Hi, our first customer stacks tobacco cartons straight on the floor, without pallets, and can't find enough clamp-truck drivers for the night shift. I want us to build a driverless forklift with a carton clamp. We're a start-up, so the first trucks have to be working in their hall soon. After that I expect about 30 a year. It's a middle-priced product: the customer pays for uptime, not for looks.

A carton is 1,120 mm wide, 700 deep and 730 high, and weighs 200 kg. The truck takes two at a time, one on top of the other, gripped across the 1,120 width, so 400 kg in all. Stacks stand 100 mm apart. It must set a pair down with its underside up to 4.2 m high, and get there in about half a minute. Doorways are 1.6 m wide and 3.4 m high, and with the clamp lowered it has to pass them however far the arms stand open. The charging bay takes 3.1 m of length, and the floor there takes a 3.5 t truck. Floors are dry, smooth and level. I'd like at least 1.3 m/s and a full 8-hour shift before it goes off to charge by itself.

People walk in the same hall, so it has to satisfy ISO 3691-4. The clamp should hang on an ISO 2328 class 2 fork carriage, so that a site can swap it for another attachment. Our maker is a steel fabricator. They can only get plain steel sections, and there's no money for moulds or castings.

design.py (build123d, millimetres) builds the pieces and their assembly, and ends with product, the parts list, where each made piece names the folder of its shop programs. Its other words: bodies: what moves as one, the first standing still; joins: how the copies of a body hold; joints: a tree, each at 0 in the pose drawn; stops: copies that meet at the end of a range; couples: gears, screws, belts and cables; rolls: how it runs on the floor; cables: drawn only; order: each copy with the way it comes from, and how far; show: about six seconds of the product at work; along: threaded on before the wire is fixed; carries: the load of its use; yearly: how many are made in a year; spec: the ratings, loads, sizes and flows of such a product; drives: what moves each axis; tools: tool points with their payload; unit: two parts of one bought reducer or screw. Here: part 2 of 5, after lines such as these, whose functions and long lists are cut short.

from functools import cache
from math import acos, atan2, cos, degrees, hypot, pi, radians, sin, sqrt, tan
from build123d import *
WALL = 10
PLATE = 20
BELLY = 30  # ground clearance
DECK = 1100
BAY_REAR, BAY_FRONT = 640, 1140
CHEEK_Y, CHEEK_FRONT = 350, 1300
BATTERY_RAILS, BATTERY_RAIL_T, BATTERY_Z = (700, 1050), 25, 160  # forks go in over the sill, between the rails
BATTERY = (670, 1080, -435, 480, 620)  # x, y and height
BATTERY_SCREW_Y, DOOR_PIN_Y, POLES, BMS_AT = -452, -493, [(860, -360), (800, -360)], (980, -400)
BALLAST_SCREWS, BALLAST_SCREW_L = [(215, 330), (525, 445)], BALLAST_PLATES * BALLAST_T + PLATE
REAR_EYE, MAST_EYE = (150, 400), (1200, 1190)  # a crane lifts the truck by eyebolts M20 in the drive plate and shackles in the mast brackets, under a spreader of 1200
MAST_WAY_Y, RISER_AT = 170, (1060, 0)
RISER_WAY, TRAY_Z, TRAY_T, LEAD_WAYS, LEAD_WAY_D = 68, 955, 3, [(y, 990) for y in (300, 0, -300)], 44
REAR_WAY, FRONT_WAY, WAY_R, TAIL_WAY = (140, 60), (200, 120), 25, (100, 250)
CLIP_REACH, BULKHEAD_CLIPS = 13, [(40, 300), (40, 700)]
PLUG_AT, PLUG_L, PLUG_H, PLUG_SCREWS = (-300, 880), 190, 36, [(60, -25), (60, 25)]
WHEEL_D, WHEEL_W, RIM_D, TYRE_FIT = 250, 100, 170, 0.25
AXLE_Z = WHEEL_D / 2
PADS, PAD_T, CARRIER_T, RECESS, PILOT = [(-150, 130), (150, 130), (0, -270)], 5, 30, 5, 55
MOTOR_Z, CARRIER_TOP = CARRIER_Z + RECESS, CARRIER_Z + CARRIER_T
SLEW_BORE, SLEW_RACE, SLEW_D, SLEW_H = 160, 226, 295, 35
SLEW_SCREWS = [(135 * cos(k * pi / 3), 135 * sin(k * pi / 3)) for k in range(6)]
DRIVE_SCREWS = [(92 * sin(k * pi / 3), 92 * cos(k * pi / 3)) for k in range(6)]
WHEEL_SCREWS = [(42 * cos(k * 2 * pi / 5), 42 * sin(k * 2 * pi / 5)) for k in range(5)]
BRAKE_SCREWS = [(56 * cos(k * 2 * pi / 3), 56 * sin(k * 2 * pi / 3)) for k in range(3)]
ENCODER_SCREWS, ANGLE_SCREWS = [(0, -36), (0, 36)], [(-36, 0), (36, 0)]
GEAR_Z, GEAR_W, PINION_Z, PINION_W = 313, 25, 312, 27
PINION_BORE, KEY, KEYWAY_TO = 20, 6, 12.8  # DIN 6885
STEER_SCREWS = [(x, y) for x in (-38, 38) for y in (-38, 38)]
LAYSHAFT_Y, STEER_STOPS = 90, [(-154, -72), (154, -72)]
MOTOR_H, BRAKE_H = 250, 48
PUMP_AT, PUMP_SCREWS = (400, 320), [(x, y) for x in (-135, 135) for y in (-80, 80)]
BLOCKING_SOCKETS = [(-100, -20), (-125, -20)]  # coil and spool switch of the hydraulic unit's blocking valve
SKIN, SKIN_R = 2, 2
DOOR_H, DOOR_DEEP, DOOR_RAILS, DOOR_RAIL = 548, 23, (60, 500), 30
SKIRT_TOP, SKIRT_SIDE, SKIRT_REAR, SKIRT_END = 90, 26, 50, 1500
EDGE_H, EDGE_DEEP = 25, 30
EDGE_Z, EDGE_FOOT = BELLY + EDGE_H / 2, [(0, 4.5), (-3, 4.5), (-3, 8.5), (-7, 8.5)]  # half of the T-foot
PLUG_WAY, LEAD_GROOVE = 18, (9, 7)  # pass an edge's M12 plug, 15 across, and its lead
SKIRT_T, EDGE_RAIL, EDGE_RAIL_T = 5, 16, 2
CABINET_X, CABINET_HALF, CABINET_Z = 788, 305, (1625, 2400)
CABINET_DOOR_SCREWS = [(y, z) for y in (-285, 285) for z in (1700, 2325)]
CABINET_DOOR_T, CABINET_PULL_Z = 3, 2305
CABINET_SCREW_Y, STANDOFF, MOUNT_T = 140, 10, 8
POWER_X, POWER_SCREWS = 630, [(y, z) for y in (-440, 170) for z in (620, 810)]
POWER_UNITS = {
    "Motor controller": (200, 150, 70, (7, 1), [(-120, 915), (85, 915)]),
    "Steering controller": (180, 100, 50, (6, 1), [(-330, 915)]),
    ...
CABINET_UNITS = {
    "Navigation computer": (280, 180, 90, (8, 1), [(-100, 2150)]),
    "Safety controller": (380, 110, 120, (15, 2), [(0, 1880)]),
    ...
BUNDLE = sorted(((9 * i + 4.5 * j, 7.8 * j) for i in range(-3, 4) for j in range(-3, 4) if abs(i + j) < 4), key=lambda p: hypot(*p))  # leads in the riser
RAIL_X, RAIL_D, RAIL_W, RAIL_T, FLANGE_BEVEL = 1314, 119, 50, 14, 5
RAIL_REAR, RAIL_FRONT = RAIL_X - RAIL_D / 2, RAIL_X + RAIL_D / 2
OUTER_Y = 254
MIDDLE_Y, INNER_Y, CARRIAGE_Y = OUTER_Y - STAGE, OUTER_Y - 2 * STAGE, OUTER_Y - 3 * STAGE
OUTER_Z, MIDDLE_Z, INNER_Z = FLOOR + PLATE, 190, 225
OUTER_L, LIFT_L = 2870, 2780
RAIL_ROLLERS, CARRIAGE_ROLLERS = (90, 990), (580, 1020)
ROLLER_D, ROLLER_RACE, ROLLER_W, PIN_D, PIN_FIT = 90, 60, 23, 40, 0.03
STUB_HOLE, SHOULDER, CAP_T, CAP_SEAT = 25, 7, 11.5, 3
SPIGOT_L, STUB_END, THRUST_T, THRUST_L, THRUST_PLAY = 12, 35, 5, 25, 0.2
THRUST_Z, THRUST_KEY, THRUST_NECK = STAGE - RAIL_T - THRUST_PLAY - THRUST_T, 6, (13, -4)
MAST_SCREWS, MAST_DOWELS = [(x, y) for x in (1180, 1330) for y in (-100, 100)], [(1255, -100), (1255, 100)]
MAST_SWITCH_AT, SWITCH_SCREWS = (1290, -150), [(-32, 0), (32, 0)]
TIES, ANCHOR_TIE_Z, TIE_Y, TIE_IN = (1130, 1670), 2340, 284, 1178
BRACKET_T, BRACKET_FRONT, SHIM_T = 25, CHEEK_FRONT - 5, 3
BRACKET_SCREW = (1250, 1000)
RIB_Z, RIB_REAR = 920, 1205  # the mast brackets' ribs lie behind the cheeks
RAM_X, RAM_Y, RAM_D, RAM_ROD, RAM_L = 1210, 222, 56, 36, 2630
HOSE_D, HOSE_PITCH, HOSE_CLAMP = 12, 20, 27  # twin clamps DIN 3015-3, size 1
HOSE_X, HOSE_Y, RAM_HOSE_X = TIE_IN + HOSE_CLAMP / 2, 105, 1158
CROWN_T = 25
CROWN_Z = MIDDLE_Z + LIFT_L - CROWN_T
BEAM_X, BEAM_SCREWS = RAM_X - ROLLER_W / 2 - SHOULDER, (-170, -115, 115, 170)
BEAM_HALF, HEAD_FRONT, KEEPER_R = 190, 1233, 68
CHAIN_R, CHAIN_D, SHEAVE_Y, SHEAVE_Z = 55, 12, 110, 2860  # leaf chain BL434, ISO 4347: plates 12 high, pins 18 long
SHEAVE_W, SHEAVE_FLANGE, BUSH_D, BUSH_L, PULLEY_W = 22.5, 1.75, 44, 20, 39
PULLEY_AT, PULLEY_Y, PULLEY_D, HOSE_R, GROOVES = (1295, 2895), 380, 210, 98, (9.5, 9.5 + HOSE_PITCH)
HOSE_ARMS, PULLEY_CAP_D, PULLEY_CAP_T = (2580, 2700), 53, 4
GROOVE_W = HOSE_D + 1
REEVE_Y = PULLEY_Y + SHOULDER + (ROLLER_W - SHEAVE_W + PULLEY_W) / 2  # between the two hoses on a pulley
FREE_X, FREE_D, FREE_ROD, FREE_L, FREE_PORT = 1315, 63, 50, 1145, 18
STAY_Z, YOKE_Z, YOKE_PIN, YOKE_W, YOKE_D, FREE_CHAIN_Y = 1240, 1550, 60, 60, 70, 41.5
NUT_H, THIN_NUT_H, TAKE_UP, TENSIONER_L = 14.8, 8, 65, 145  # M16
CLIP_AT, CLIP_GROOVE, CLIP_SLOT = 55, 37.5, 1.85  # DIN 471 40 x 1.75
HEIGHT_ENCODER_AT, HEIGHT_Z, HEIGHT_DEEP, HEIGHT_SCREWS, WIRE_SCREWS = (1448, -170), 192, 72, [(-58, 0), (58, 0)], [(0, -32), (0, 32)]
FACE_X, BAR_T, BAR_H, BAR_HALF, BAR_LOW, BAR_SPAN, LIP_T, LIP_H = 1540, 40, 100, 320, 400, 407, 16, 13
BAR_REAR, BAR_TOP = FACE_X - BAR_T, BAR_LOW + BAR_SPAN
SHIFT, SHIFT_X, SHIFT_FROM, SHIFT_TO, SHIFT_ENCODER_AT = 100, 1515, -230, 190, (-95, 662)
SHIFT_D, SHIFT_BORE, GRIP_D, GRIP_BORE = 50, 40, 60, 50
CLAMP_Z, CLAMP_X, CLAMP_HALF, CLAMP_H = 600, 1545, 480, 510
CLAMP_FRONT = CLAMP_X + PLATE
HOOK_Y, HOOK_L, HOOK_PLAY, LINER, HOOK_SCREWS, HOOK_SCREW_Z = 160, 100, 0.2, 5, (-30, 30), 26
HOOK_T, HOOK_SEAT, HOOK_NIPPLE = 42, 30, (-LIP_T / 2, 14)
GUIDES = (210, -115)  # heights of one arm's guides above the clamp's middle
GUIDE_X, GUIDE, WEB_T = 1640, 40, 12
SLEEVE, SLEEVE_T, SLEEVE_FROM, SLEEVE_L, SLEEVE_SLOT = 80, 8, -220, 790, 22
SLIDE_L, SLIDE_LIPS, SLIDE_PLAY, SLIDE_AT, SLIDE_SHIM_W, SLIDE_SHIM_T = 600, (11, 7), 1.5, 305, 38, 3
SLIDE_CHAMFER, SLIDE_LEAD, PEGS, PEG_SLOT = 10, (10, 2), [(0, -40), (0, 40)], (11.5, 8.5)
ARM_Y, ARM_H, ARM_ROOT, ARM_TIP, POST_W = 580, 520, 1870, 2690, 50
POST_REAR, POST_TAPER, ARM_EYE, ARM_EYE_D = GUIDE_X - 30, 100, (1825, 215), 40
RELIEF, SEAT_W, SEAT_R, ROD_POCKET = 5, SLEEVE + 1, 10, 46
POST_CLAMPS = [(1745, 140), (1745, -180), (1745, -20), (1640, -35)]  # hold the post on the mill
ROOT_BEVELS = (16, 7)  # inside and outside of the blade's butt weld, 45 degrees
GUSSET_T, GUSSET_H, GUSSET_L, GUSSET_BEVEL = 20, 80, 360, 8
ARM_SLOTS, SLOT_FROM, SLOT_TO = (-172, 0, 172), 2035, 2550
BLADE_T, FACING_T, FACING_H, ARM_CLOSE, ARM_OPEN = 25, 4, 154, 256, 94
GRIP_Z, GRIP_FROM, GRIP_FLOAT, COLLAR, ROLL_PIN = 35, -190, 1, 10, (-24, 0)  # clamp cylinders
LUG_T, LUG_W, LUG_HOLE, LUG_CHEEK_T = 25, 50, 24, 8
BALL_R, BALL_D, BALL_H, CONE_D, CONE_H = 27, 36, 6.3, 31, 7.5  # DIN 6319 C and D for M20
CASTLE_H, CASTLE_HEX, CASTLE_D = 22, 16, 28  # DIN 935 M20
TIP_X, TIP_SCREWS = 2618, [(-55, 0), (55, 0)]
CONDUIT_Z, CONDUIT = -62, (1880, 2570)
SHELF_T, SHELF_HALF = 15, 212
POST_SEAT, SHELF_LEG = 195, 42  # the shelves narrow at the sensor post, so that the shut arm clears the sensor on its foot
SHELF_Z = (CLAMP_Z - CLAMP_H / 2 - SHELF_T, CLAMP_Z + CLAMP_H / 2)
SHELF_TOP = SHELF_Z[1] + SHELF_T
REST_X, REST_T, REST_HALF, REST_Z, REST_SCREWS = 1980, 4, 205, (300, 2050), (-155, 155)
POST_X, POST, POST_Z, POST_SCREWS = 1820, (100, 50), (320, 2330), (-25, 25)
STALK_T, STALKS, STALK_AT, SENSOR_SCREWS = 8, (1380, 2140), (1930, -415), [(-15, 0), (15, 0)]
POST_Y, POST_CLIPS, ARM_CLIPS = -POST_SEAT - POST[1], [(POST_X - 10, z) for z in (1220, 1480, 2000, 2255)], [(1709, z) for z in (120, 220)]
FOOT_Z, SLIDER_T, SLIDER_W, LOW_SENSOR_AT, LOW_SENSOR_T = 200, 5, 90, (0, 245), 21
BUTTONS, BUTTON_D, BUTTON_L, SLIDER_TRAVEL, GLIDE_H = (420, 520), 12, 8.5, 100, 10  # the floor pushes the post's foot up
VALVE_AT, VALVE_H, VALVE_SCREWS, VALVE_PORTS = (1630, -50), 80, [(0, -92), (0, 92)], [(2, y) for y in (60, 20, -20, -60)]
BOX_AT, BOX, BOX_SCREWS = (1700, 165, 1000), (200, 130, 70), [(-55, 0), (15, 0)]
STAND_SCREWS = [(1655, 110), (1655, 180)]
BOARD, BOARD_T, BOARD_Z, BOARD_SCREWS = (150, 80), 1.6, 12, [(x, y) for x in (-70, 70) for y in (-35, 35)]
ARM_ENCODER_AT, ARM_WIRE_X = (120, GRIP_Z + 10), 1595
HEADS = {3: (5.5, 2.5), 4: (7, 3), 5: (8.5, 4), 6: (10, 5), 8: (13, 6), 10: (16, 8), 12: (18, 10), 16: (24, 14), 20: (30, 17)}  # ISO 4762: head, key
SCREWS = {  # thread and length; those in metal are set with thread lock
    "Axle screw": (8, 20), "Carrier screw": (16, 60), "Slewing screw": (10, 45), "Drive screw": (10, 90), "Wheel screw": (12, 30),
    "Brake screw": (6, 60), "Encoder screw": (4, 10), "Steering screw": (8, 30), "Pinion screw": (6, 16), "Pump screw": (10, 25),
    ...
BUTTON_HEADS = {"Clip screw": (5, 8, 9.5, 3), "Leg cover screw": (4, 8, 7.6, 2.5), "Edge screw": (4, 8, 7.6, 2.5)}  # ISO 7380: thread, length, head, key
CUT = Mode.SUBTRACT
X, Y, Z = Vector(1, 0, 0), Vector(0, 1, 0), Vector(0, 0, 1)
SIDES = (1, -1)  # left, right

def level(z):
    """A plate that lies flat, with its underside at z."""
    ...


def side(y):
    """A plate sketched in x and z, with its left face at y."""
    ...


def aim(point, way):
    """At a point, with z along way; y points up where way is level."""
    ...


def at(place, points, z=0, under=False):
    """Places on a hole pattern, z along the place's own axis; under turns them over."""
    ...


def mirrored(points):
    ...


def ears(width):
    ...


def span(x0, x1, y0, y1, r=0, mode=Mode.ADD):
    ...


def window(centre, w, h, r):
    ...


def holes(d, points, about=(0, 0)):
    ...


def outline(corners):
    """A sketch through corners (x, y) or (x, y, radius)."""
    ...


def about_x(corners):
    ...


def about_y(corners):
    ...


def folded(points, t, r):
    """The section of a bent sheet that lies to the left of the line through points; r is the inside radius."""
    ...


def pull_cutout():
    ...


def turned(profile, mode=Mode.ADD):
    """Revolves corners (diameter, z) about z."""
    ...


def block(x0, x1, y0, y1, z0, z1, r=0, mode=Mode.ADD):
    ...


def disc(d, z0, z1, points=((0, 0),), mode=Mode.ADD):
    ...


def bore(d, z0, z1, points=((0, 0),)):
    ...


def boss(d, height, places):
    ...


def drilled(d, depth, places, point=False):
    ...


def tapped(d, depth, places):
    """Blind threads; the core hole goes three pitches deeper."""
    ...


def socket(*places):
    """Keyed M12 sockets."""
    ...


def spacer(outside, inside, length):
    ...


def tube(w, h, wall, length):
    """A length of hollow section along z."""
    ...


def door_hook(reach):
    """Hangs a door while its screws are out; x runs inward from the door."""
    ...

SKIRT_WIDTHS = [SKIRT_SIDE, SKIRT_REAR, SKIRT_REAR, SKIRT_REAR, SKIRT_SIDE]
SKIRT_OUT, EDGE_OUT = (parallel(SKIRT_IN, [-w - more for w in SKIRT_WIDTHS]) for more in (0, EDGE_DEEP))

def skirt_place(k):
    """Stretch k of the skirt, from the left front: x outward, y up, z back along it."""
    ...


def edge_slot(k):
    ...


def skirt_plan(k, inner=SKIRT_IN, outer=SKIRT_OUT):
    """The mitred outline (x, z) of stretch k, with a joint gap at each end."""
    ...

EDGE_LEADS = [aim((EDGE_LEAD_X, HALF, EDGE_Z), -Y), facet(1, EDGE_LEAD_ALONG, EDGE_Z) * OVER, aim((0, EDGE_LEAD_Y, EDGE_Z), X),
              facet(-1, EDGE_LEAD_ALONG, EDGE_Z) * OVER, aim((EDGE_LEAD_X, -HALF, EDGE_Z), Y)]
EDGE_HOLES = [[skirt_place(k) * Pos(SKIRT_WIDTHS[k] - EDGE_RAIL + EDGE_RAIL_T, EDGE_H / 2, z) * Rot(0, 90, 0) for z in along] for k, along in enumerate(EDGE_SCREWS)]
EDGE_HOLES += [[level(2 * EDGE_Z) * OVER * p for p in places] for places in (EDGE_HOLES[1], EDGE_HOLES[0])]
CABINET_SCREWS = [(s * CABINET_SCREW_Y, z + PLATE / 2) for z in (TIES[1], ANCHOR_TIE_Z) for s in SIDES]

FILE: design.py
def cabinet_end(hole):
    with BuildPart() as part:
        with BuildSketch():
            span(CABINET_X, BAY_FRONT, -CABINET_HALF, CABINET_HALF, SKIN + SKIN_R)
            holes(hole, [RISER_AT])
        extrude(amount=SKIN)
    return part.part


def make_cabinet_floor():
    return cabinet_end(RISER_WAY)


def make_cabinet_roof():
    return cabinet_end(20.5)  # cable gland M20, EN 62444


def make_cabinet_door():
    with BuildPart() as part:
        with BuildSketch():
            span(4 - CABINET_HALF, CABINET_HALF - 4, *CABINET_Z, 6)
            holes(10, CABINET_DOOR_SCREWS)
            with Locations((0, CABINET_PULL_Z)):
                add(pull_cutout(), mode=CUT)
        extrude(amount=CABINET_DOOR_T)
    return part.part


def make_cabinet_hook():
    return door_hook(SKIN + 1)


def unit_holes(units):
    return [(y + ear, z) for w, *_, places in units.values() for y, z in places for ear, _ in ears(w)]


def make_cabinet_plate():
    with BuildPart() as part:
        with BuildSketch():
            span(-245, 245, CABINET_Z[0] + 25, CABINET_Z[1] - 25, 6)
            holes(11, CABINET_SCREWS)
            holes(6, unit_holes(CABINET_UNITS))
        extrude(amount=MOUNT_T)
    return part.part


def make_power_plate():
    with BuildPart() as part:
        with BuildSketch():
            span(-458, 190, 500, 1000, 8)
            holes(9, POWER_SCREWS)
            holes(6, unit_holes(POWER_UNITS))
        extrude(amount=BAY_REAR - POWER_X)
    return part.part


# Mast

def rail(length):
    """The web of a rail, with its back on y = 0; the flanges stand on it toward +y. All are cut from 16 plate, and milled to size once welded."""
    with BuildPart() as part:
        block(-RAIL_D / 2, RAIL_D / 2, 0, RAIL_T, 0, length)
    return part.part


def flange(length):
    """Its root is bevelled from both sides for a full-penetration weld to the web."""
    with BuildPart() as part:
        block(-RAIL_T / 2, RAIL_T / 2, 0, RAIL_W - RAIL_T, 0, length)
        chamfer(part.edges().filter_by(Axis.Z).group_by(Axis.Y)[0], FLANGE_BEVEL)
    return part.part


def make_outer_flange():
    return flange(OUTER_L)


def make_lift_flange():
    return flange(LIFT_L)


def make_outer_rail():
    return rail(OUTER_L)


def make_lift_rail():
    with BuildPart() as part:
        add(rail(LIFT_L))
        drilled(STUB_HOLE, RAIL_T, [aim((0, 0, z), -Y) for z in RAIL_ROLLERS])
    return part.part


def make_mast_base():
    with BuildPart() as part:
        with BuildSketch():
            add(outline(about_x([(BAY_FRONT + 18, OUTER_Y + 16, 10), (RAIL_FRONT + 16, OUTER_Y + 16, 10), (RAIL_FRONT + 16, 170, 10), (RAIL_FRONT - 15, 130, 10)])))
            holes(17.5, MAST_SCREWS)
            holes(12.1, MAST_DOWELS)
            holes(5, SWITCH_SCREWS, MAST_SWITCH_AT)
            holes(STUB_HOLE, mirrored([(RAM_X, RAM_Y)]))
        extrude(amount=PLATE)
    return part.part


def tie(inside, half=TIE_Y):
    """A tie round the back of the outer rails; inside is the left half of its inner edge."""
    with BuildPart() as part:
        with BuildSketch():
            add(outline(about_x([(BAY_FRONT, half), (CHEEK_FRONT, half, 10), (CHEEK_FRONT, OUTER_Y), *inside])))
        extrude(amount=PLATE)
        tapped(6, 10, [aim((TIE_IN, s * HOSE_Y, PLATE / 2), X) for s in SIDES])
        if half == TIE_Y:
            tapped(10, 18, [aim((BAY_FRONT, s * CABINET_SCREW_Y, PLATE / 2), -X) for s in SIDES])
    return part.part


def make_bracket_tie():
    return tie([(TIE_IN, OUTER_Y, 10)], CHEEK_Y - SHIM_T - BRACKET_T)


def make_mast_tie():
    return tie([(TIE_IN, OUTER_Y, 10)])


def make_anchor_tie():
    with BuildPart() as part:
        add(tie([(RAIL_REAR, OUTER_Y), (RAIL_REAR, OUTER_Y - RAIL_W), (RAIL_REAR - 21, MIDDLE_Y - 18), (RAIL_REAR - 21, 135, 10), (TIE_IN, 135, 10)]))
        bore(RAM_D + 1, 0, PLATE, mirrored([(RAM_X, RAM_Y)]))
        bore(17.5, 0, PLATE, mirrored([(RAM_X, SHEAVE_Y + CHAIN_R)]))
        drilled(10, TIE_Y - RAM_Y - 20, [aim((RAM_X, s * TIE_Y, PLATE / 2), s * Y) for s in SIDES])
    return part.part


def make_mast_bracket():
    with BuildPart() as part:
        with BuildSketch():
            span(BAY_FRONT + 5, BRACKET_FRONT, RIB_Z - PLATE, 1225)
            holes(20, [BRACKET_SCREW])
            holes(22, [MAST_EYE])  # bow shackle 3.25 t, EN 13889: pin 19, jaw 27
        extrude(amount=BRACKET_T)
    return part.part


def make_bracket_rib():
    """Joins the mast bracket's lower end to the rail, so that its screw pulls between this rib and the tie."""
    with BuildPart() as part:
        end = CHEEK_Y - SHIM_T - BRACKET_T
        with BuildSketch():
            add(outline([(RAIL_REAR, OUTER_Y), (BRACKET_FRONT, OUTER_Y), (BRACKET_FRONT, end), (RIB_REAR, end)]))
        extrude(amount=PLATE)
    return part.part


def make_bracket_shim():
    """Goes in after the mast, cut from the sheet that fills the gap."""
    with BuildPart() as part:
        with BuildSketch():
            span(-35, 35, -35, DECK - BRACKET_SCREW[1], 5)
            span(-11, 11, -50, 11, 10, CUT)
        extrude(amount=SHIM_T)
    return part.part


def make_middle_foot():
    with BuildPart() as part:
        with BuildSketch():
            span(RAIL_REAR - 4, RAIL_FRONT + 15, -MIDDLE_Y, MIDDLE_Y, 4)
            holes(50, [(FREE_X, 0)])
        extrude(amount=PLATE)
    return part.part


def make_mast_crown():
    with BuildPart() as part:
        with BuildSketch():
            end = PULLEY_Y - SHELF_T
            add(outline([(BEAM_X, end), (RAIL_REAR, end), (RAIL_REAR, MIDDLE_Y - RAIL_W), (RAIL_REAR - 20, MIDDLE_Y - RAIL_W), (RAIL_REAR - 28, 95), (BEAM_X, 95)]))
            holes(17.5, [(RAM_X, RAM_Y)])
        extrude(amount=CROWN_T)
        tapped(12, 24, [aim((BEAM_X, y, CROWN_T / 2), -X) for y in BEAM_SCREWS if y > 0])
    return part.part


def make_sheave_beam():
    with BuildPart() as part:
        with BuildSketch():
            add(outline(about_y([(BEAM_HALF, CROWN_Z + CROWN_T), (BEAM_HALF, SHEAVE_Z + 40), (SHEAVE_Y + 40, SHEAVE_Z - 45, 20), (SHEAVE_Y - 40, SHEAVE_Z - 45, 20), (35, SHEAVE_Z + 40, 20)])))
            holes(STUB_HOLE, [(s * SHEAVE_Y, SHEAVE_Z) for s in SIDES])
            holes(10, [(s * SHEAVE_Y, SHEAVE_Z + KEEPER_R) for s in SIDES])
            holes(13.5, [(y, CROWN_Z + CROWN_T / 2) for y in BEAM_SCREWS])
        extrude(amount=PLATE)
    return part.part


def make_head_bar():
    """The sheave beam's top flange. It lies on the crowns right over the rams, so no screw carries the load."""
    with BuildPart() as part:
        with BuildSketch():
            span(BEAM_X - PLATE - 8, HEAD_FRONT, PLATE - PULLEY_Y, PULLEY_Y - PLATE, 8)
            holes(17.5, mirrored([(RAM_X, RAM_Y)]))
        extrude(amount=CROWN_T)
    return part.part


def make_pulley_bracket():
    with BuildPart() as part:
        with BuildSketch():
            x, z = PULLEY_AT
            add(outline([(BEAM_X, CROWN_Z + CROWN_T), (BEAM_X, CROWN_Z - 15), (x - 40, z - 45, 20), (x + 45, z - 45, 30), (x + 45, z + 30, 30), (RAIL_REAR + 15, CROWN_Z + CROWN_T)]))
            holes(STUB_HOLE, [PULLEY_AT])
        extrude(amount=SHELF_T)
    return part.part


def make_inner_foot():
    with BuildPart() as part:
        with BuildSketch():
            add(outline(about_x([(RAM_X - 22, 80, 10), (RAIL_REAR - 12, 80), (RAIL_REAR - 12, INNER_Y), (RAIL_FRONT + 12, INNER_Y)])))
            holes(17.5, [(FREE_X, 0), *mirrored([(RAM_X, SHEAVE_Y - CHAIN_R)])])
        extrude(amount=PLATE)
    return part.part


def make_inner_tie():
    with BuildPart() as part:
        block(12 - INNER_Y, INNER_Y - 12, 0, 90, 0, SHELF_T, 8)
    return part.part


def make_cylinder_stay():
    with BuildPart() as part:
        with BuildSketch():
            add(outline(about_x([(RAIL_REAR - 25, 104), (RAIL_REAR - 15, 104), (RAIL_REAR - 15, INNER_Y - 12), (RAIL_REAR, INNER_Y - 12), (RAIL_REAR, INNER_Y - RAIL_W),
                                 (RAIL_REAR + 12, INNER_Y - RAIL_W), (RAIL_REAR + 22, 58), (FREE_X, 46)])))
            with Locations((FREE_X, 0)):
                Circle(46)
            holes(FREE_D + 1, [(FREE_X, 0)])
            holes(17.5, mirrored([(FREE_X - CHAIN_R, FREE_CHAIN_Y)]))
        extrude(amount=PLATE)
    return part.part


def make_hose_outrigger():
    with BuildPart() as part:
        x, y = PULLEY_AT[0] + HOSE_R + HOSE_CLAMP / 2, REEVE_Y
        with BuildSketch():
            add(outline([(RAIL_FRONT, 100), (RAIL_FRONT + 40, 100), (x + 28, y - 40), (x + 28, y + 22, 10), (x, y + 22), (x, y - 25), (RAIL_FRONT + 8, y - 90),
                         (RAIL_FRONT + 8, INNER_Y - 4), (RAIL_FRONT, INNER_Y - 4)]))
        extrude(amount=SHELF_T)
        tapped(6, 10, [aim((x, y, SHELF_T / 2), -X)])
    return part.part


def make_hose_arm():
    """Anchors the hoses on the outer rail, plumb under the pulley."""
    with BuildPart() as part:
        x, y = PULLEY_AT[0] - HOSE_R + HOSE_CLAMP / 2, REEVE_Y
        with BuildSketch():
            add(outline([(RAIL_REAR + 5, OUTER_Y), (RAIL_REAR + 50, OUTER_Y), (x + 28, y + 22, 10), (x, y + 22), (x, y - 25)]))
        extrude(amount=SHELF_T)
        tapped(6, 10, [aim((x, y, SHELF_T / 2), -X)])
    return part.part


def make_hose_pad():
    with BuildPart() as part:
        block(-20, 20, -15, 15, -PLATE, 0)
        bore(6, -PLATE, 0)
    return part.part


def stub_profile(end, groove=()):
    d, spigot = PIN_D - PIN_FIT, STUB_HOLE - 0.2
    return [(0, -SPIGOT_L), (spigot - 2, -SPIGOT_L), (spigot, 1 - SPIGOT_L), (spigot, 0), (50, 0), (50, SHOULDER), (d, SHOULDER), *groove, (d, end - 1), (d - 2, end), (0, end)]


def clip_groove(z):
    return [(PIN_D - PIN_FIT, z), (CLIP_GROOVE, z), (CLIP_GROOVE, z + CLIP_SLOT), (PIN_D - PIN_FIT, z + CLIP_SLOT)]


def make_roller_stub():
    with BuildPart() as part:
        turned(stub_profile(STUB_END, clip_groove(SHOULDER + ROLLER_W)))
        bore(16, -SPIGOT_L, STUB_END)
    return part.part


def make_thrust_screw():
    """Its head takes the side thrust on the greased web of the next rail. It is set with a key through the stub, from 1.8 in to 3 out, and locked by a set screw behind it."""
    with BuildPart() as part:
        turned([(0, -THRUST_L), (13, -THRUST_L), (16, 1.5 - THRUST_L), (16, THRUST_NECK[1]), THRUST_NECK, (THRUST_NECK[0], 0), (PIN_D, 0), (PIN_D, THRUST_T - 1), (PIN_D - 2, THRUST_T), (0, THRUST_T)])
        with BuildSketch():
            RegularPolygon(THRUST_KEY / 2, 6, major_radius=False)
        extrude(amount=THRUST_L, both=True, mode=CUT)
    return part.part


def make_sheave_stub():
    with BuildPart() as part:
        turned(stub_profile(SHOULDER + ROLLER_W))
        tapped(8, 20, [level(SHOULDER + ROLLER_W)])
    return part.part


def make_thrust_cap():
    """Holds a sheave or pulley on its stub."""
    with BuildPart() as part:
        turned([(9, 0), (50, 0), (50, CAP_T - 2), (46, CAP_T), (15, CAP_T), (15, CAP_SEAT), (9, CAP_SEAT)])
    return part.part


def make_chain_sheave():
    with BuildPart() as part:
        tread, rim = 2 * CHAIN_R - CHAIN_D, 2 * CHAIN_R + 4
        turned([(BUSH_D, 0), (rim, 0), (rim, SHEAVE_FLANGE), (tread, SHEAVE_FLANGE), (tread, SHEAVE_W - SHEAVE_FLANGE), (rim, SHEAVE_W - SHEAVE_FLANGE),
                (rim, SHEAVE_W), (BUSH_D + 2, SHEAVE_W), (BUSH_D, SHEAVE_W - 1)])
    return part.part


def make_hose_pulley():
    with BuildPart() as part:
        tread, half = 2 * HOSE_R - HOSE_D, GROOVE_W / 2
        grooves = [corner for z in GROOVES for corner in ((PULLEY_D, z - half), (tread, z - half), (tread, z + half), (PULLEY_D, z + half))]
        turned([(PIN_D + 0.2, 1), (PIN_D + 2.2, 0), (PULLEY_D, 0), *grooves, (PULLEY_D, PULLEY_W), (PULLEY_CAP_D, PULLEY_W), (PULLEY_CAP_D, SHEAVE_W), (PIN_D + 0.2, SHEAVE_W)])
    return part.part


def make_pulley_cap():
    """Pressed in flush over the thrust cap; a hook in its hole draws it."""
    with BuildPart() as part:
        d = PULLEY_CAP_D + 0.1
        turned([(20, 0), (d - 1, 0), (d, 0.5), (d, PULLEY_CAP_T), (20, PULLEY_CAP_T)])
    return part.part


def make_ram_yoke():
    with BuildPart() as part:
        block(-YOKE_D / 2, YOKE_D / 2, -YOKE_W / 2, YOKE_W / 2, 0, YOKE_PIN + KEEPER_R + 15)
        drilled(PIN_D, YOKE_W, [aim((0, YOKE_W / 2, YOKE_PIN), Y)])
        drilled(10, YOKE_W, [aim((0, YOKE_W / 2, YOKE_PIN + KEEPER_R), Y)])
        tapped(16, 24, [aim((0, 0, 0), -Z)])
        drilled(8, 20, [aim((YOKE_D / 2, 0, YOKE_PIN), X)])  # set screw on the pin
    return part.part


def make_sheave_pin():
    with BuildPart() as part:
        d, end = PIN_D - PIN_FIT, CLIP_AT + 7
        turned(about_x([*clip_groove(CLIP_AT), (d, end - 1), (d - 2, end), (0, end)]))
    return part.part


# Carriage

def make_carriage_plate():
    with BuildPart() as part:
        with BuildSketch():
            low, top = CARRIAGE_ROLLERS[0] - 40, CARRIAGE_ROLLERS[1] + 45
            add(outline([(RAIL_X - 35, low, 15), (BAR_REAR - 75, low, 15), (BAR_REAR - 40, BAR_LOW + 50), (BAR_REAR, BAR_LOW + 50), (BAR_REAR, BAR_TOP - 20),
                         (RAIL_X + 50, top, 30), (RAIL_X - 35, top, 15)]))
            window((BAR_REAR, CLAMP_Z), 40, 120, 15)  # clears the side-shift cylinder
            holes(STUB_HOLE, [(RAIL_X, z) for z in CARRIAGE_ROLLERS])
        extrude(amount=PLATE)
    return part.part


def make_anchor_plate():
    with BuildPart() as part:
        with BuildSketch():
            span(FREE_X + 32, BAR_REAR - 70, PLATE - CARRIAGE_Y, CARRIAGE_Y - PLATE)
            holes(100, [(FREE_X, 0)])
            holes(17.5, mirrored([(FREE_X + CHAIN_R, FREE_CHAIN_Y)]))
        extrude(amount=PLATE)
    return part.part


def make_carriage_bar():
    """The origin is on the front edge of the lip, which is masked from the paint."""
    with BuildPart() as part:
        block(-BAR_T, 0, -BAR_HALF, BAR_HALF, -BAR_H, 0)
        block(-BAR_T, -LIP_T, -BAR_HALF, BAR_HALF, -LIP_H, 0, mode=CUT)
    return part.part


def lug(x0, x1, z0, z1, hole):
    with BuildPart() as part:
        with BuildSketch():
            span(x0, x1, z0, z1)
            holes(hole, [(0, 0)])
        extrude(amount=PLATE)
    return part.part


def make_wire_tab():
    with BuildPart() as part:
        with BuildSketch():
            span(-10, BAR_REAR - HEIGHT_ENCODER_AT[0], -10, 10)
            holes(5, [(0, 0)])
        extrude(amount=6)
    return part.part


def make_shift_anchor():
    with BuildPart() as part:
        rear, front, low, top = BAR_REAR - SHIFT_X, FACE_X - SHIFT_X, BAR_LOW + BAR_H - CLAMP_Z, BAR_TOP - BAR_H - CLAMP_Z
        with BuildSketch():
            add(outline([(rear, low), (front, low), (front, top), (rear, top), (-SHIFT_D / 2, 25), (-SHIFT_D / 2, -25)]))
            holes(17.5, [(0, 0)])
            holes(5, [(0, SHIFT_ENCODER_AT[1] - CLAMP_Z)])  # takes the end of the encoder's wire
        extrude(amount=PLATE)
    return part.part


# Clamp

def make_shift_lug():
    return lug(-25, CLAMP_X - SHIFT_X, -35, 35, 17.5)


def make_cylinder_lug():
    """A bridge between two cheeks. The barrel's stud floats in it, and the small hole takes the barrel's anti-roll pin."""
    with BuildPart() as part:
        with BuildSketch():
            span(CLAMP_FRONT - GUIDE_X, GRIP_D / 2, -LUG_W / 2, LUG_W / 2)
            holes(LUG_HOLE, [(0, 0)])
            holes(10, [ROLL_PIN])
        extrude(amount=LUG_T)
    return part.part


def make_lug_cheek():
    """Takes the cylinder's force in its own plane. y runs toward the barrel from the lug's outer face; the low tails pass under barrel and closed arm."""
    with BuildPart() as part:
        foot, top, inner = CLAMP_FRONT - GUIDE_X, GRIP_D / 2 + 7, LUG_T + 7
        extrude(outline([(foot, -125), (foot + 3, -125), (foot + 30, -42, 60), (top, -10), (top, inner), (foot + 48, inner, 20), (foot + 3, 145), (foot, 145)]), LUG_CHEEK_T, dir=Z)
    return part.part


HOOK_HOLES = [(s * HOOK_Y + y, z) for z in (BAR_TOP + HOOK_SCREW_Z, BAR_LOW - HOOK_PLAY - HOOK_SCREW_Z) for s in SIDES for y in HOOK_SCREWS]


def make_clamp_plate():
    with BuildPart() as part:
        with BuildSketch():
            RectangleRounded(2 * CLAMP_HALF, CLAMP_H, 20)
            for s in SIDES:
                window((s * 405, 0), 90, 170, 30)
                holes(5, WIRE_SCREWS, (s * ARM_ENCODER_AT[0], s * ARM_ENCODER_AT[1]))
            window((0, 0), 140, 170, 30)
            holes(5, WIRE_SCREWS, (SHIFT_ENCODER_AT[0], SHIFT_ENCODER_AT[1] - CLAMP_Z))
            holes(12, HOOK_HOLES, (0, -CLAMP_Z))
        extrude(amount=PLATE)
    return part.part


def make_hook():
    """Drawn about the front edge of the carriage bar's lip."""
    with BuildPart() as part:
        block(LINER - HOOK_T, LINER, -HOOK_L / 2, HOOK_L / 2, -10, HOOK_T)
        block(-LIP_T - LINER, LINER, -HOOK_L / 2, HOOK_L / 2, -10, LINER, mode=CUT)
        for d, depth in ((13.5, HOOK_T), (20, HOOK_T - HOOK_SEAT)):  # sunk heads pass the chassis' nose
            drilled(d, depth, [aim((LINER - HOOK_T, y, HOOK_SCREW_Z), -X) for y in HOOK_SCREWS])
        bore(8, LINER, HOOK_T, [(-LIP_T / 2, 0)])
        bore(5, LINER, HOOK_T, [HOOK_NIPPLE])
        tapped(6, 8, [Pos(*HOOK_NIPPLE, HOOK_T)])
    return part.part


def make_hook_liner():
    with BuildPart() as part:
        block(-LIP_T - LINER, LINER, -HOOK_L / 2, HOOK_L / 2, -10, LINER)
        block(-LIP_T - 0.2, 0.2, -HOOK_L / 2, HOOK_L / 2, -10, 0, mode=CUT)
        bore(8.5, 0, LINER, [(-LIP_T / 2, 0)])
        bore(8.5, 0, LINER, [HOOK_NIPPLE])  # grease pocket
    return part.part


def make_guide_web():
    with BuildPart() as part:
        block(CLAMP_FRONT - GUIDE_X, -GUIDE / 2, 15 - CLAMP_HALF, CLAMP_HALF - 15, -WEB_T / 2, WEB_T / 2)
    return part.part


def make_guide_bar():
    """Bright drawn bar, h11; its running faces are masked from the paint."""
    with BuildPart() as part:
        with BuildSketch(Plane.XZ):
            RectangleRounded(GUIDE, GUIDE, 1)
        extrude(amount=CLAMP_HALF, both=True)
    return part.part


def shelf(window_from):
    with BuildPart() as part:
        with BuildSketch():
            seat, inside = [(POST_X - 100, SHELF_HALF), (POST_X - 60, POST_SEAT), (POST_X + 60, POST_SEAT)], POST_SEAT - SHELF_LEG
            add(outline(about_x([(CLAMP_X, SHELF_HALF), *seat, (REST_X - 50, REST_HALF - 36), (REST_X, REST_HALF - 36)])))
            add(outline(about_x([(window_from, inside, 20), (POST_X + 45, inside, 20), (REST_X - 40, 115, 20)])), mode=CUT)
        extrude(amount=SHELF_T)
        tapped(8, 18, [aim((REST_X, y, SHELF_T / 2), X) for y in REST_SCREWS] + [aim((POST_X + x, -POST_SEAT, SHELF_T / 2), -Y) for x in POST_SCREWS])
    return part.part


def make_lower_shelf():
    return shelf(CLAMP_X + 65)


def make_upper_shelf():
    with BuildPart() as part:
        add(shelf(CLAMP_X + 170))
        drilled(8, SHELF_T, at(Pos(*VALVE_AT, SHELF_T), VALVE_SCREWS) + at(level(SHELF_T), STAND_SCREWS))
    return part.part


SLEEVE_WALLS = [Pos(0, SLIDE_AT) * Rot(0, turn, 0) * level(SLEEVE / 2) for turn in (0, 180, 90)]  # top, bottom and front, at the middle of the slides


def make_arm_sleeve():
    """Hot-finished hollow section to EN 10210, which keeps its shape when slit. Runs along y from its inner end; the slot passes the guide's web."""
    with BuildPart() as part:
        with BuildSketch(Plane.XZ):
            RectangleRounded(SLEEVE, SLEEVE, 2 * SLEEVE_T)
            window((0, 0), SLEEVE - 2 * SLEEVE_T, SLEEVE - 2 * SLEEVE_T, SLEEVE_T)
            span(-SLEEVE, 0, -SLEEVE_SLOT / 2, SLEEVE_SLOT / 2, mode=CUT)
        extrude(amount=-SLEEVE_L)
        drilled(8, SLEEVE_T, [peg for wall in SLEEVE_WALLS for peg in at(wall, PEGS)])
        drilled(6, SLEEVE_T, SLEEVE_WALLS[2:])
    return part.part


def make_arm_slide():
    """Lies on a shim, with another in front of it. The gap between the front lips of a pair carries the grease along."""
    with BuildPart() as part:
        rear, groove, end, (long, wide) = SLEEVE / 2 - SLEEVE_T, (GUIDE + SLIDE_PLAY) / 2, SLIDE_L / 2, SLIDE_LEAD
        top = rear - SLIDE_SHIM_T
        block(-rear, top, -end, end, SLIDE_LIPS[1], top)
        chamfer(part.edges().filter_by(Axis.Y).group_by(Axis.Z)[-1], SLIDE_CHAMFER)  # clears the sleeve's corners up to R15
        extrude(outline(about_y(about_x([(groove + wide, end), (groove, end - long)]))), groove, dir=Z, mode=CUT)
        block(-rear, 0, -end, end, 0, SLIDE_LIPS[0], mode=CUT)
        with BuildSketch(Plane.XY.offset(groove)), Locations(*PEGS):
            SlotOverall(*PEG_SLOT)  # the pegs hold it lengthwise only
        extrude(amount=top - groove, mode=CUT)
    return part.part


def make_slide_shim():
    """Cut from the sheet, 0.5 to 6 thick, that suits the welded arm on the welded guides: it takes up 1.6 of the tube's bore and 2 of each weldment's spacing."""
    with BuildPart() as part:
        with BuildSketch():
            RectangleRounded(SLIDE_SHIM_W, SLIDE_L, 5)
            holes(PEG_SLOT[1], [*PEGS, (0, 0)])
        extrude(amount=SLIDE_SHIM_T)
    return part.part


def post_outline(seat=SEAT_W, stock=0):
    """A comb that wraps the arm's own sleeves on three sides, passes the other arm's, and takes the rod between them."""
    half, front = SLEEVE / 2 + RELIEF, GUIDE_X + SLEEVE / 2
    with BuildSketch() as shape:
        span(POST_REAR, ARM_ROOT, -ARM_H / 2, ARM_H / 2)
        add(outline([(POST_REAR, -5), (POST_REAR, -GUIDES[1] - half), (ARM_WIRE_X - 10, -GUIDES[1] - half), (ARM_WIRE_X - 10, 20)]))
        for low, high in ((-ARM_H, half - GUIDES[0]), (-half - GUIDES[1], half - GUIDES[1])):
            span(CLAMP_X, front + RELIEF, low, high, SEAT_R, CUT)
        for z in GUIDES:
            span(CLAMP_X, front - stock, z - seat / 2, z + seat / 2, SEAT_R, CUT)
    return shape.sketch

def make_arm_post():
    """Its outer face is z = 0. Both sleeves' seats are milled in one set-up, and it tapers 1 in 4 to the blade."""
    with BuildPart() as part:
        extrude(post_outline(), POST_W, dir=Z)
        extrude(Plane.XZ * outline([(ARM_ROOT, BLADE_T), (ARM_ROOT, POST_W), (ARM_ROOT - POST_TAPER, POST_W)]), ARM_H, both=True, mode=CUT)
        bore(ARM_EYE_D, 0, POST_W, mirrored([ARM_EYE]))  # lifting eyes
        bore(LUG_HOLE, 0, POST_W, [(GUIDE_X, GRIP_Z)])
        bore(6.6, 0, POST_W, POST_CLAMPS)
        bore(ROD_POCKET, 0, POST_W - LUG_T, [(GUIDE_X, GRIP_Z)])
        tapped(5, 10, at(level(0), mirrored(ARM_CLIPS), under=True) + [Pos(ARM_WIRE_X, ARM_ENCODER_AT[1], POST_W)])
    return part.part


def gusset_outline():
    return outline([(0, -8), (8, 0), (GUSSET_H, 0), (GUSSET_H, -15), (4, -GUSSET_L), (0, -GUSSET_L)])


def make_arm_gusset():
    """Bevelled for a full-penetration weld to the post. It ends where the slides have taken over a third of the sleeve's moment."""
    with BuildPart() as part:
        extrude(gusset_outline(), GUSSET_T, dir=Z)
        chamfer(part.edges().filter_by(Axis.X).group_by(Axis.Y)[-1], GUSSET_BEVEL)
    return part.part


def blade_outline(root, height, slots):
    with BuildSketch() as shape:
        add(outline(about_x([(root, height / 2), (ARM_TIP, height / 2, 15)])))
        with Locations(*[(0, z) for z in slots]):
            add(outline(about_x([(SLOT_FROM, 17, 15), (SLOT_TO, 54, 42)])), mode=CUT)
    return shape.sketch


def make_arm_blade():
    """Its root is bevelled from both sides for a full-penetration weld, which is ground flush."""
    with BuildPart() as part:
        with BuildSketch():
            add(blade_outline(ARM_ROOT, ARM_H, ARM_SLOTS))
            holes(6, TIP_SCREWS, (TIP_X, 0))
        extrude(amount=BLADE_T)
        for bevel, face in zip(ROOT_BEVELS, (-1, 0)):
            chamfer(part.edges().filter_by(Axis.Y).group_by(Axis.X)[0].sort_by(Axis.Z)[face], bevel)
    return part.part


def make_grip_facing():
    with BuildPart() as part:
        extrude(blade_outline(REST_X + 10, FACING_H, [0]), FACING_T)
    return part.part


def make_arm_conduit():
    return spacer(12, 9, CONDUIT[1] - CONDUIT[0])


def make_backrest_plate():
    with BuildPart() as part:
        with BuildSketch():
            span(-REST_HALF, REST_HALF, *REST_Z, 30)
            with Locations((0, 1140)), GridLocations(72, 66, 4, 24):
                SlotOverall(84, 27, rotation=-50, mode=CUT)
            holes(9, [(y, z + SHELF_T / 2) for z in SHELF_Z for y in REST_SCREWS])
        extrude(amount=REST_T)
    return part.part


def make_backrest_upright():
    return tube(40, 30, 3, REST_Z[1] - REST_Z[0] - 50)


def make_sensor_post():
    with BuildPart() as part:
        add(tube(*POST, 4, POST_Z[1] - POST_Z[0]))
        for d, s in zip((9, 15), SIDES):  # the screws' heads pass the outer wall
            drilled(d, 4, [aim((x, s * POST[1] / 2, z + SHELF_T / 2 - POST_Z[0]), s * Y) for z in SHELF_Z for x in POST_SCREWS])
        drilled(5, 4, at(side(-POST[1] / 2) * Pos(-POST_X, -POST_Z[0]), POST_CLIPS + [(POST_X, z) for z in BUTTONS]))
    return part.part


def make_sensor_stalk():
    with BuildPart() as part:
        with BuildSketch():
            x, y = POST_X - STALK_AT[0], POST_Y - STALK_AT[1]
            add(outline([(x - 5, y), (x - 5, y - 25), (-28, -20, 8), (28, -20, 8), (28, 20, 8), (-10, 20), (x + 35, y - 25), (x + 35, y)]))
            holes(4.5, SENSOR_SCREWS)
        extrude(amount=STALK_T)
    return part.part


def make_post_foot():
    """Hangs on the post's outer face by the upper end of its slot."""
    with BuildPart() as part:
        extrude(Plane.YZ * folded([(POST[1] - 5, FOOT_Z + SLIDER_T), (0, FOOT_Z + SLIDER_T), (0, BUTTONS[1] + 30)], SLIDER_T, 6), SLIDER_W / 2, both=True)
        with BuildSketch(Plane.XZ):
            span(-BUTTON_D / 2 - 0.2, BUTTON_D / 2 + 0.2, BUTTONS[0] - SLIDER_TRAVEL - BUTTON_D / 2, BUTTONS[1] + BUTTON_D / 2, 5)
        extrude(amount=SLIDER_T, mode=CUT)
        drilled(4, SLIDER_T, at(side(-SLIDER_T) * Pos(*LOW_SENSOR_AT), SENSOR_SCREWS))
        bore(6, FOOT_Z, FOOT_Z + SLIDER_T, [(0, POST[1] / 2)])
    return part.part


def make_guide_button():
    with BuildPart() as part:
        turned([(5.5, 0), (BUTTON_D, 0), (BUTTON_D, SLIDER_T + 0.5), (22, SLIDER_T + 0.5), (22, BUTTON_L), (5.5, BUTTON_L)])
    return part.part


def make_box_stand():
    with BuildPart() as part:
        x, y, z = BOX_AT
        extrude(side(y + 35) * folded([(x - 65, SHELF_TOP), (x, SHELF_TOP), (x, z + 30)], 4, 5), 110)
        drilled(9, 4, at(level(SHELF_TOP + 4), STAND_SCREWS))
        drilled(5.5, 4, at(aim(BOX_AT, X), BOX_SCREWS))
    return part.part


def make_valve_board():
    with BuildPart() as part:
        with BuildSketch():
            Rectangle(*BOARD)
            holes(3.2, BOARD_SCREWS)
        extrude(amount=BOARD_T)
    return part.part


# Bought parts

SOCKETS = {  # where each sensor's lead is plugged in
    "Safety scanner": aim((24, 50, 35), Y), "Navigation scanner": aim((0, -41, 40), -Y), "Height encoder": Pos(-20, -37, HEIGHT_DEEP), "Angle encoder": level(60),
    "Mast switch": aim((0, 20, 25), Y), "Wire encoder": aim((-25, 0, 25), -X), "Load sensor": aim((-27, 0, 28), -X), "Low sensor": aim((28, 25, 11), Y),
}
ENCODER_SOCKETS = at(level(35), mirrored([(-14, 11)]))
SPLIT_PIN = aim((-8, 0, 8 - TENSIONER_L), -X)
BALL_Z = CONE_H - CONE_D / 2 * tan(radians(30)) + BALL_R / cos(radians(30))
BALL_TOP = BALL_Z - sqrt(BALL_R**2 - (21 / 2) ** 2) + BALL_H
CASTLE_PIN = BALL_TOP + (CASTLE_H + CASTLE_HEX) / 2
SHIFT_STUD, GRIP_STUD, CROSS_HOLE = 42, 63, GRIP_FLOAT + LUG_T + CASTLE_PIN
POST_IN = ARM_Y - POST_W
SHIFT_END, CLAMP_END = SHIFT_TO - SHIFT_FROM, POST_IN - GRIP_FLOAT - GRIP_FROM


@cache
def make_screw(use):
    d, length = SCREWS[use]
    head, key = HEADS[d]
    with BuildPart() as part:
        turned([(0, -length), (d, -length), (d, 0), (head, 0), (head, 0.9 * d), (head - 0.2 * d, d), (0, d)])
        with BuildSketch(Plane.XY.offset(d)):
            RegularPolygon(key / 2, 6, major_radius=False)
        extrude(amount=-0.55 * d, mode=CUT)
    return part.part


def make_button_head(use):
    d, length, head, key = BUTTON_HEADS[use]
    with BuildPart() as part:
        turned([(0, -length), (d, -length), (d, 0), (head, 0), (head, 0.08 * d), (0.9 * head, 0.22 * d), (0.77 * d, 0.55 * d), (0, 0.55 * d)])
        with BuildSketch(Plane.XY.offset(0.55 * d)):
            RegularPolygon(key / 2, 6, major_radius=False)
        extrude(amount=-d / 3, mode=CUT)
    return part.part


def make_set_screw(d, length):
    with BuildPart() as part:
        disc(d, -length, 0)
        with BuildSketch():
            RegularPolygon(d / 4, 6, major_radius=False)
        extrude(amount=-0.4 * d, mode=CUT)
    return part.part


def make_ballast_screw():
    with BuildPart() as part:
        with BuildSketch():
            RegularPolygon(30 / 2, 6, major_radius=False)
        extrude(amount=12.5)
        turned([(0, 0), (30, 0), (35, 2), (35, 10.5), (30, 12.5), (0, 12.5)], Mode.INTERSECT)
        disc(20, -BALLAST_SCREW_L, 0)
    return part.part


def make_nut(d, flats, high, collar=0):
    with BuildPart() as part:
        with BuildSketch():
            RegularPolygon(flats / 2, 6, major_radius=False)
        extrude(amount=high)
        if collar:
            disc(flats - 2, high, high + collar)
        bore(d, 0, high + collar)
    return part.part


def make_clinch_nut():
    with BuildPart() as part:
        turned([(8, -1.4), (10.5, -1.4), (10.5, 0), (12.7, 0), (12.7, 5.5), (8, 5.5)])
    return part.part


def make_dowel(d, length):
    with BuildPart() as part:
        turned([(0, 0), (0.8 * d, 0), (d, 0.1 * d), (d, length - 0.1 * d), (0.8 * d, length), (0, length)])
    return part.part


def make_circlip():
    with BuildPart() as part:
        add(spacer(46.5, CLIP_GROOVE, 1.75))
        block(-2.8, 2.8, -30, 0, 0, 1.75, mode=CUT)
    return part.part


def make_split_pin(through, length):
    """Its legs are bent apart behind what it secures."""
    with BuildPart() as part:
        disc(3.6, -through - 2, 1.5)
        boss(7.1, 4, [aim((0, -2, 4.4), Y)])
        drilled(3.5, 4, [aim((0, 2, 4.4), Y)])
        for s in SIDES:
            with Locations(level(-through - 1) * Rot(0, s * 120, 0)):
                Box(1.6, 3, length - through - 1, align=(Align.CENTER, Align.CENTER, Align.MIN))
    return part.part


def make_grease_nipple():
    with BuildPart() as part:
        with BuildSketch():
            RegularPolygon(7 / 2, 6, major_radius=False, rotation=30)
        extrude(amount=3)
        turned([(0, -5.5), (4.8, -5.5), (6, -4.9), (6, 3), (4.9, 4.4), (4.9, 5.8), (6.5, 6.8), (6.5, 7.9), (3.2, 10.5), (0, 10.5)])
        bore(2, 10, 10.5)
        with Locations(level(9.6)):
            Sphere(0.9)  # the ball that closes it
        bore(2.5, -5.5, 3)
    return part.part


def make_cable_clip(d):
    """A lined P-clip; its loop lies along y, CLIP_REACH toward -x from its screw."""
    with BuildPart() as part:
        loop = aim((-CLIP_REACH, -6, d / 2 + 2), Y)
        block(-CLIP_REACH, 6, -6, 6, 0, 1.8, 1)
        boss(d + 3.9, 12, [loop])
        drilled(d, 12, [loop * level(12)])
        bore(5.3, 0, 1.8)
    return part.part


def make_door_magnet():
    with BuildPart() as part:
        turned([(0, -WALL), (6, -WALL), (6, 0), (20, 0), (20, DOOR_DEEP), (0, DOOR_DEEP)])
    return part.part


def make_floor_glide():
    with BuildPart() as part:
        turned([(0, -GLIDE_H), (36, -GLIDE_H, 7), (36, 0), (6, 0), (6, 8), (0, 8)])
    return part.part


def make_safety_edge(k):
    """The switching rubber profile in stretch k of the skirt; its foot is drawn a little into the slot that grips it."""
    with BuildPart() as part:
        w, plan = SKIRT_WIDTHS[k], skirt_plan(k, SKIRT_OUT, EDGE_OUT)
        extrude(outline([(w, 0), (w + EDGE_DEEP, 0, 11), (w + EDGE_DEEP, EDGE_H, 11), (w, EDGE_H)]), SKIRT_END, both=True)
        extrude(Plane.XZ * outline(plan), SKIRT_TOP, both=True, mode=Mode.INTERSECT)
        with BuildSketch(Plane.XY.offset(plan[0][1] + 25)):
            add(outline(edge_slot(k)))
            offset(amount=0.04, kind=Kind.INTERSECTION)
        extrude(amount=plan[3][1] - plan[0][1] - 50)
    return part.part


def make_edge_rail(k):
    """The edge maker's rail in stretch k of the skirt: a T-slot for the safety edge, and behind it a groove in which the edge's lead rides over the rail's screws as the edge is drawn in."""
    with BuildPart() as part:
        w, slot, floor, (wide, deep) = SKIRT_WIDTHS[k], edge_slot(k), EDGE_FOOT[-1][0], LEAD_GROOVE
        groove = [(w + x, EDGE_H / 2 - y) for x, y in about_x([(floor, wide / 2), (floor - deep, wide / 2)])]
        extrude(outline([(w - EDGE_RAIL, 0), (w, 0), *slot[:4], *groove, *slot[4:], (w, EDGE_H), (w - EDGE_RAIL, EDGE_H)]), SKIRT_END, both=True)
        extrude(Plane.XZ * outline(skirt_plan(k)), SKIRT_TOP, both=True, mode=Mode.INTERSECT)
        drilled(4.5, EDGE_RAIL_T, [skirt_place(k).inverse() * p for p in EDGE_HOLES[k]])
        drilled(PLUG_WAY, w, [skirt_place(k).inverse() * EDGE_LEADS[k]])
    return part.part


def make_grommet(hole, lip, t):
    with BuildPart() as part:
        turned([(hole - 6, -2), (lip, -2), (lip, 0), (hole, 0), (hole, t), (lip, t), (lip, t + 2), (hole - 6, t + 2)])
    return part.part


def make_entry_plate():
    """Each lead is pushed through a membrane of its own, which grips it."""
    with BuildPart() as part:
        turned([(0, -2), (RISER_WAY + 4, -2), (RISER_WAY + 4, 0), (RISER_WAY, 0), (RISER_WAY, SKIN), (RISER_WAY + 12, SKIN), (RISER_WAY + 12, 12), (0, 12)])
        bore(8, -2, 12, BUNDLE[:2])
        bore(6, -2, 12, BUNDLE[2:])
    return part.part


def make_edge_guard(w, h, t):
    """Rubber channel that lines a window in a bulkhead."""
    with BuildPart() as part:
        for grow, z0, z1, mode in ((2, -2, 0, Mode.ADD), (0, 0, t, Mode.ADD), (2, t, t + 2, Mode.ADD), (-3, -2, t + 2, CUT)):
            block(-w / 2 - grow, w / 2 + grow, -h / 2 - grow, h / 2 + grow, z0, z1, WAY_R + grow, mode)
    return part.part


def make_hose_clamp():
    with BuildPart() as part:
        block(-18, 18, -15, 15, 0, HOSE_CLAMP, 1)
        drilled(HOSE_D, 30, [aim((s * HOSE_PITCH / 2, 15, HOSE_CLAMP / 2), Y) for s in SIDES])
        bore(6.6, 0, HOSE_CLAMP)
    return part.part


def make_cable_gland():
    with BuildPart() as part:
        add(make_nut(HOSE_D, 24, 18, 8))
        disc(20, -9, 0)
        bore(HOSE_D, -9, 0)
    return part.part


def make_battery_plug():
    with BuildPart() as part:
        block(-PLUG_L / 2, PLUG_L / 2, -45, 45, 0, PLUG_H, 6)
        block(-PLUG_L / 2 - 40, -PLUG_L / 2, -45, 45, 10, 26, 6)  # pull handle
        block(-PLUG_L / 2 - 28, -PLUG_L / 2, -35, 35, 10, 26, 4, CUT)
        bore(6.6, 0, PLUG_H, PLUG_SCREWS)
    return part.part


def make_height_encoder():
    """Full lift draws 5 m of its 6 m of wire."""
    with BuildPart() as part:
        block(-66, 66, -15, 15, 0, 4, 4)
        block(-50, 50, -50, 50, 0, HEIGHT_DEEP, 14)
        bore(5.5, 0, 4, HEIGHT_SCREWS)
        socket(SOCKETS["Height encoder"])
    return part.part


def make_mast_switch():
    """Sees the middle frame's foot, 8 above it, while the main lift is down."""
    with BuildPart() as part:
        block(-40, 40, -12, 12, 0, 4, 4)
        block(-20, 20, -20, 20, 0, MIDDLE_Z - PLATE - OUTER_Z - 8, 4)
        bore(5.5, 0, 4, SWITCH_SCREWS)
        socket(SOCKETS["Mast switch"])
    return part.part


def make_tube_plug(w, h, wall):
    with BuildPart() as part:
        block(-w / 2, w / 2, -h / 2, h / 2, 0, 4, 2 * wall)
        for inset, mode in ((wall - 0.04, Mode.ADD), (wall + 2.5, CUT)):
            block(inset - w / 2, w / 2 - inset, inset - h / 2, h / 2 - inset, -15, 0, wall, mode)
    return part.part


def make_tyre():
    with BuildPart() as part:
        turned(about_x([(RIM_D + TYRE_FIT - 0.08, WHEEL_W / 2), (WHEEL_D, WHEEL_W / 2, 8)]))
    return part.part


def make_slewing_outer_ring():
    with BuildPart() as part:
        add(spacer(SLEW_D, SLEW_RACE + 0.06, SLEW_H))
        bore(10, 0, SLEW_H, SLEW_SCREWS)
    return part.part


def make_slewing_inner_ring():
    with BuildPart() as part:
        add(spacer(SLEW_RACE, SLEW_BORE, SLEW_H))
        bore(11, 0, SLEW_H, DRIVE_SCREWS)
    return part.part


def make_gearbox_case():
    """Stands on the floor point under the steering axis."""
    with BuildPart() as part:
        lay = [(0, LAYSHAFT_Y)]
        disc(220, WHEEL_D + 4, GEAR_Z)
        disc(156, WHEEL_D + 4, WHEEL_D + 28, lay)
        disc(59.9, GEAR_Z, GEAR_Z + 20)
        extrude(side(135) * outline(about_y([(95, BELLY, 90), (95, WHEEL_D + 4)])), 67)
        bore(146, WHEEL_D + 6, WHEEL_D + 11, lay)
        bore(35.1, WHEEL_D + 6, GEAR_Z + 20)
        bore(26.1, AXLE_Z + 50, WHEEL_D + 6, lay)
        drilled(172, 50, [aim((0, 126, AXLE_Z), Y)])
        drilled(50.1, 10, [aim((0, 77, AXLE_Z), Y)])
        bore(10, GEAR_Z - 16.5, GEAR_Z, DRIVE_SCREWS)
    return part.part


def make_gearbox_input():
    with BuildPart() as part:
        disc(35, WHEEL_D + 6.1, GEAR_Z + 30)
        bore(19, GEAR_Z, GEAR_Z + 30)
        block(0, 12, -3, 3, GEAR_Z, GEAR_Z + 30, mode=CUT)
    return part.part


def make_gearbox_layshaft():
    with BuildPart() as part:
        disc(144, WHEEL_D + 6.1, WHEEL_D + 10.9)
        disc(26, AXLE_Z + 60, WHEEL_D + 7)
    return part.part


def make_gearbox_output():
    """z = 0 is the face that the rim seats on; the crown wheel lies toward -z."""
    with BuildPart() as part:
        turned([(0, 10), (39.9, 10), (39.9, 0), (110, 0), (110, -17.5), (50, -17.5), (50, -54), (168, -54), (168, -75.5), (0, -75.5)])
        bore(12, -17.5, 0, WHEEL_SCREWS)
    return part.part


def make_traction_stator():
    with BuildPart() as part:
        turned([(25.1, -6), (SLEW_BORE - 0.05, -6), (SLEW_BORE - 0.05, 0), (208, 0), (208, 12), (156, 12), (156, MOTOR_H - 4), (148, MOTOR_H), (25.1, MOTOR_H),
                (25.1, MOTOR_H - 30), (91, MOTOR_H - 30), (91, 30), (25.1, 30)])
        block(70, 106, -30, 30, 170, 240, 4)  # terminal box
        bore(6, MOTOR_H - 16, MOTOR_H, BRAKE_SCREWS)
        bore(11, 0, 12, DRIVE_SCREWS)
    return part.part


def make_traction_rotor():
    with BuildPart() as part:
        low = GEAR_Z - MOTOR_Z
        turned([(0, low), (19, low), (19, low + 30), (25, low + 30), (25, 30.2), (90, 30.2), (90, MOTOR_H - 30.2), (25, MOTOR_H - 30.2), (25, MOTOR_H),
                (20, MOTOR_H), (20, MOTOR_H + BRAKE_H - 1), (0, MOTOR_H + BRAKE_H - 1)])
        block(0, 12, -3, 3, low, low + 28)  # keys
        block(0, 12.5, -3, 3, MOTOR_H, MOTOR_H + 12)
    return part.part


def make_brake_magnet():
    with BuildPart() as part:
        turned([(98, 0), (128, 0), (128, BRAKE_H), (30, BRAKE_H), (30, 12.4), (98, 12.4)])
        bore(6.6, 0, BRAKE_H, BRAKE_SCREWS)
        bore(4, BRAKE_H - 10, BRAKE_H, ENCODER_SCREWS)
    return part.part


def make_brake_disc():
    with BuildPart() as part:
        add(spacer(95, 20, 12))
        block(0, 12.5, -3, 3, 0, 12, mode=CUT)
    return part.part


def make_motor_encoder():
    with BuildPart() as part:
        block(-12, 12, -42, 42, 0, 3, 6)
        disc(58, 0, 35)
        bore(4.5, 0, 3, ENCODER_SCREWS)
        socket(*ENCODER_SOCKETS)
    return part.part


def pinion_nose():
    """The spigot that sits in a pilot of the drive carrier and holds a pinion's shaft."""
    end = PINION_Z + PINION_W + 2 - CARRIER_TOP
    turned([(0, end), (PILOT - 2, end), (PILOT - 0.03, end + 1), (PILOT - 0.03, 0), (0, 0)])
    bore(25.06, end, 20)


def make_steering_motor():
    with BuildPart() as part:
        block(-48, 48, -48, 48, 0, 12, 8)
        disc(82, 12, 110)
        block(-30, 30, -30, 30, 110, 230, 6)
        disc(54, 230, 260)
        pinion_nose()
        bore(9, 0, 12, STEER_SCREWS)
    return part.part


def make_angle_encoder():
    with BuildPart() as part:
        block(-42, 42, -12, 12, 0, 3, 6)
        disc(60, 0, 60)
        pinion_nose()
        bore(4.5, 0, 3, ANGLE_SCREWS)
        socket(SOCKETS["Angle encoder"])
    return part.part


def make_steering_shaft():
    with BuildPart() as part:
        disc(PINION_BORE - 0.02, 0.5, PINION_W)
        disc(25, PINION_W, CARRIER_TOP - PINION_Z + 19.9)
        block(0, 12.5, -KEY / 2, KEY / 2, 2, PINION_W - 2)
        bore(6, 0, 18)
    return part.part


def make_hydraulic_unit():
    with BuildPart() as part:
        block(-150, 150, -100, 100, 0, 8, 10)
        block(-118, 118, -110, 110, 8, 260, 25)  # tank
        block(-75, 75, -75, 75, 260, 330, 4)  # manifold
        disc(150, 330, 570)  # motor
        disc(40, 260, 285, [(-96, 70)])  # filler
        boss(36, 55, [aim((x, -75, 295), -Y) for x in (-45, 0, 45)])  # valve coils
        boss(19, 15, [aim((75, y, 295), X) for y in (-50, -25, 0, 25, 50)])  # ports
        block(-140, -75, -42, 2, 285, 330, 4)  # blocking valve
        socket(*at(level(330), BLOCKING_SOCKETS))
        bore(11, 0, 8, PUMP_SCREWS)
    return part.part


def make_battery():
    with BuildPart() as part:
        x0, x1, y0, y1, high = BATTERY
        block(x0, x1, y0, y1, 0, high, 8)
        for x in BATTERY_RAILS:
            block(x - 20, x + 20, BATTERY_SCREW_Y - 15, y0, 0, 10)
        bore(13.5, 0, 10, [(x, BATTERY_SCREW_Y) for x in BATTERY_RAILS])
        disc(26, high, high + 25, POLES)
        socket(Pos(*BMS_AT, high))
        block((x0 + x1) / 2 - 70, (x0 + x1) / 2 + 70, y0 - 45, y0 + 10, 150, 165, 10)  # pull eye
        block((x0 + x1) / 2 - 55, (x0 + x1) / 2 + 55, y0 - 32, y0, 150, 165, 5, CUT)
    return part.part
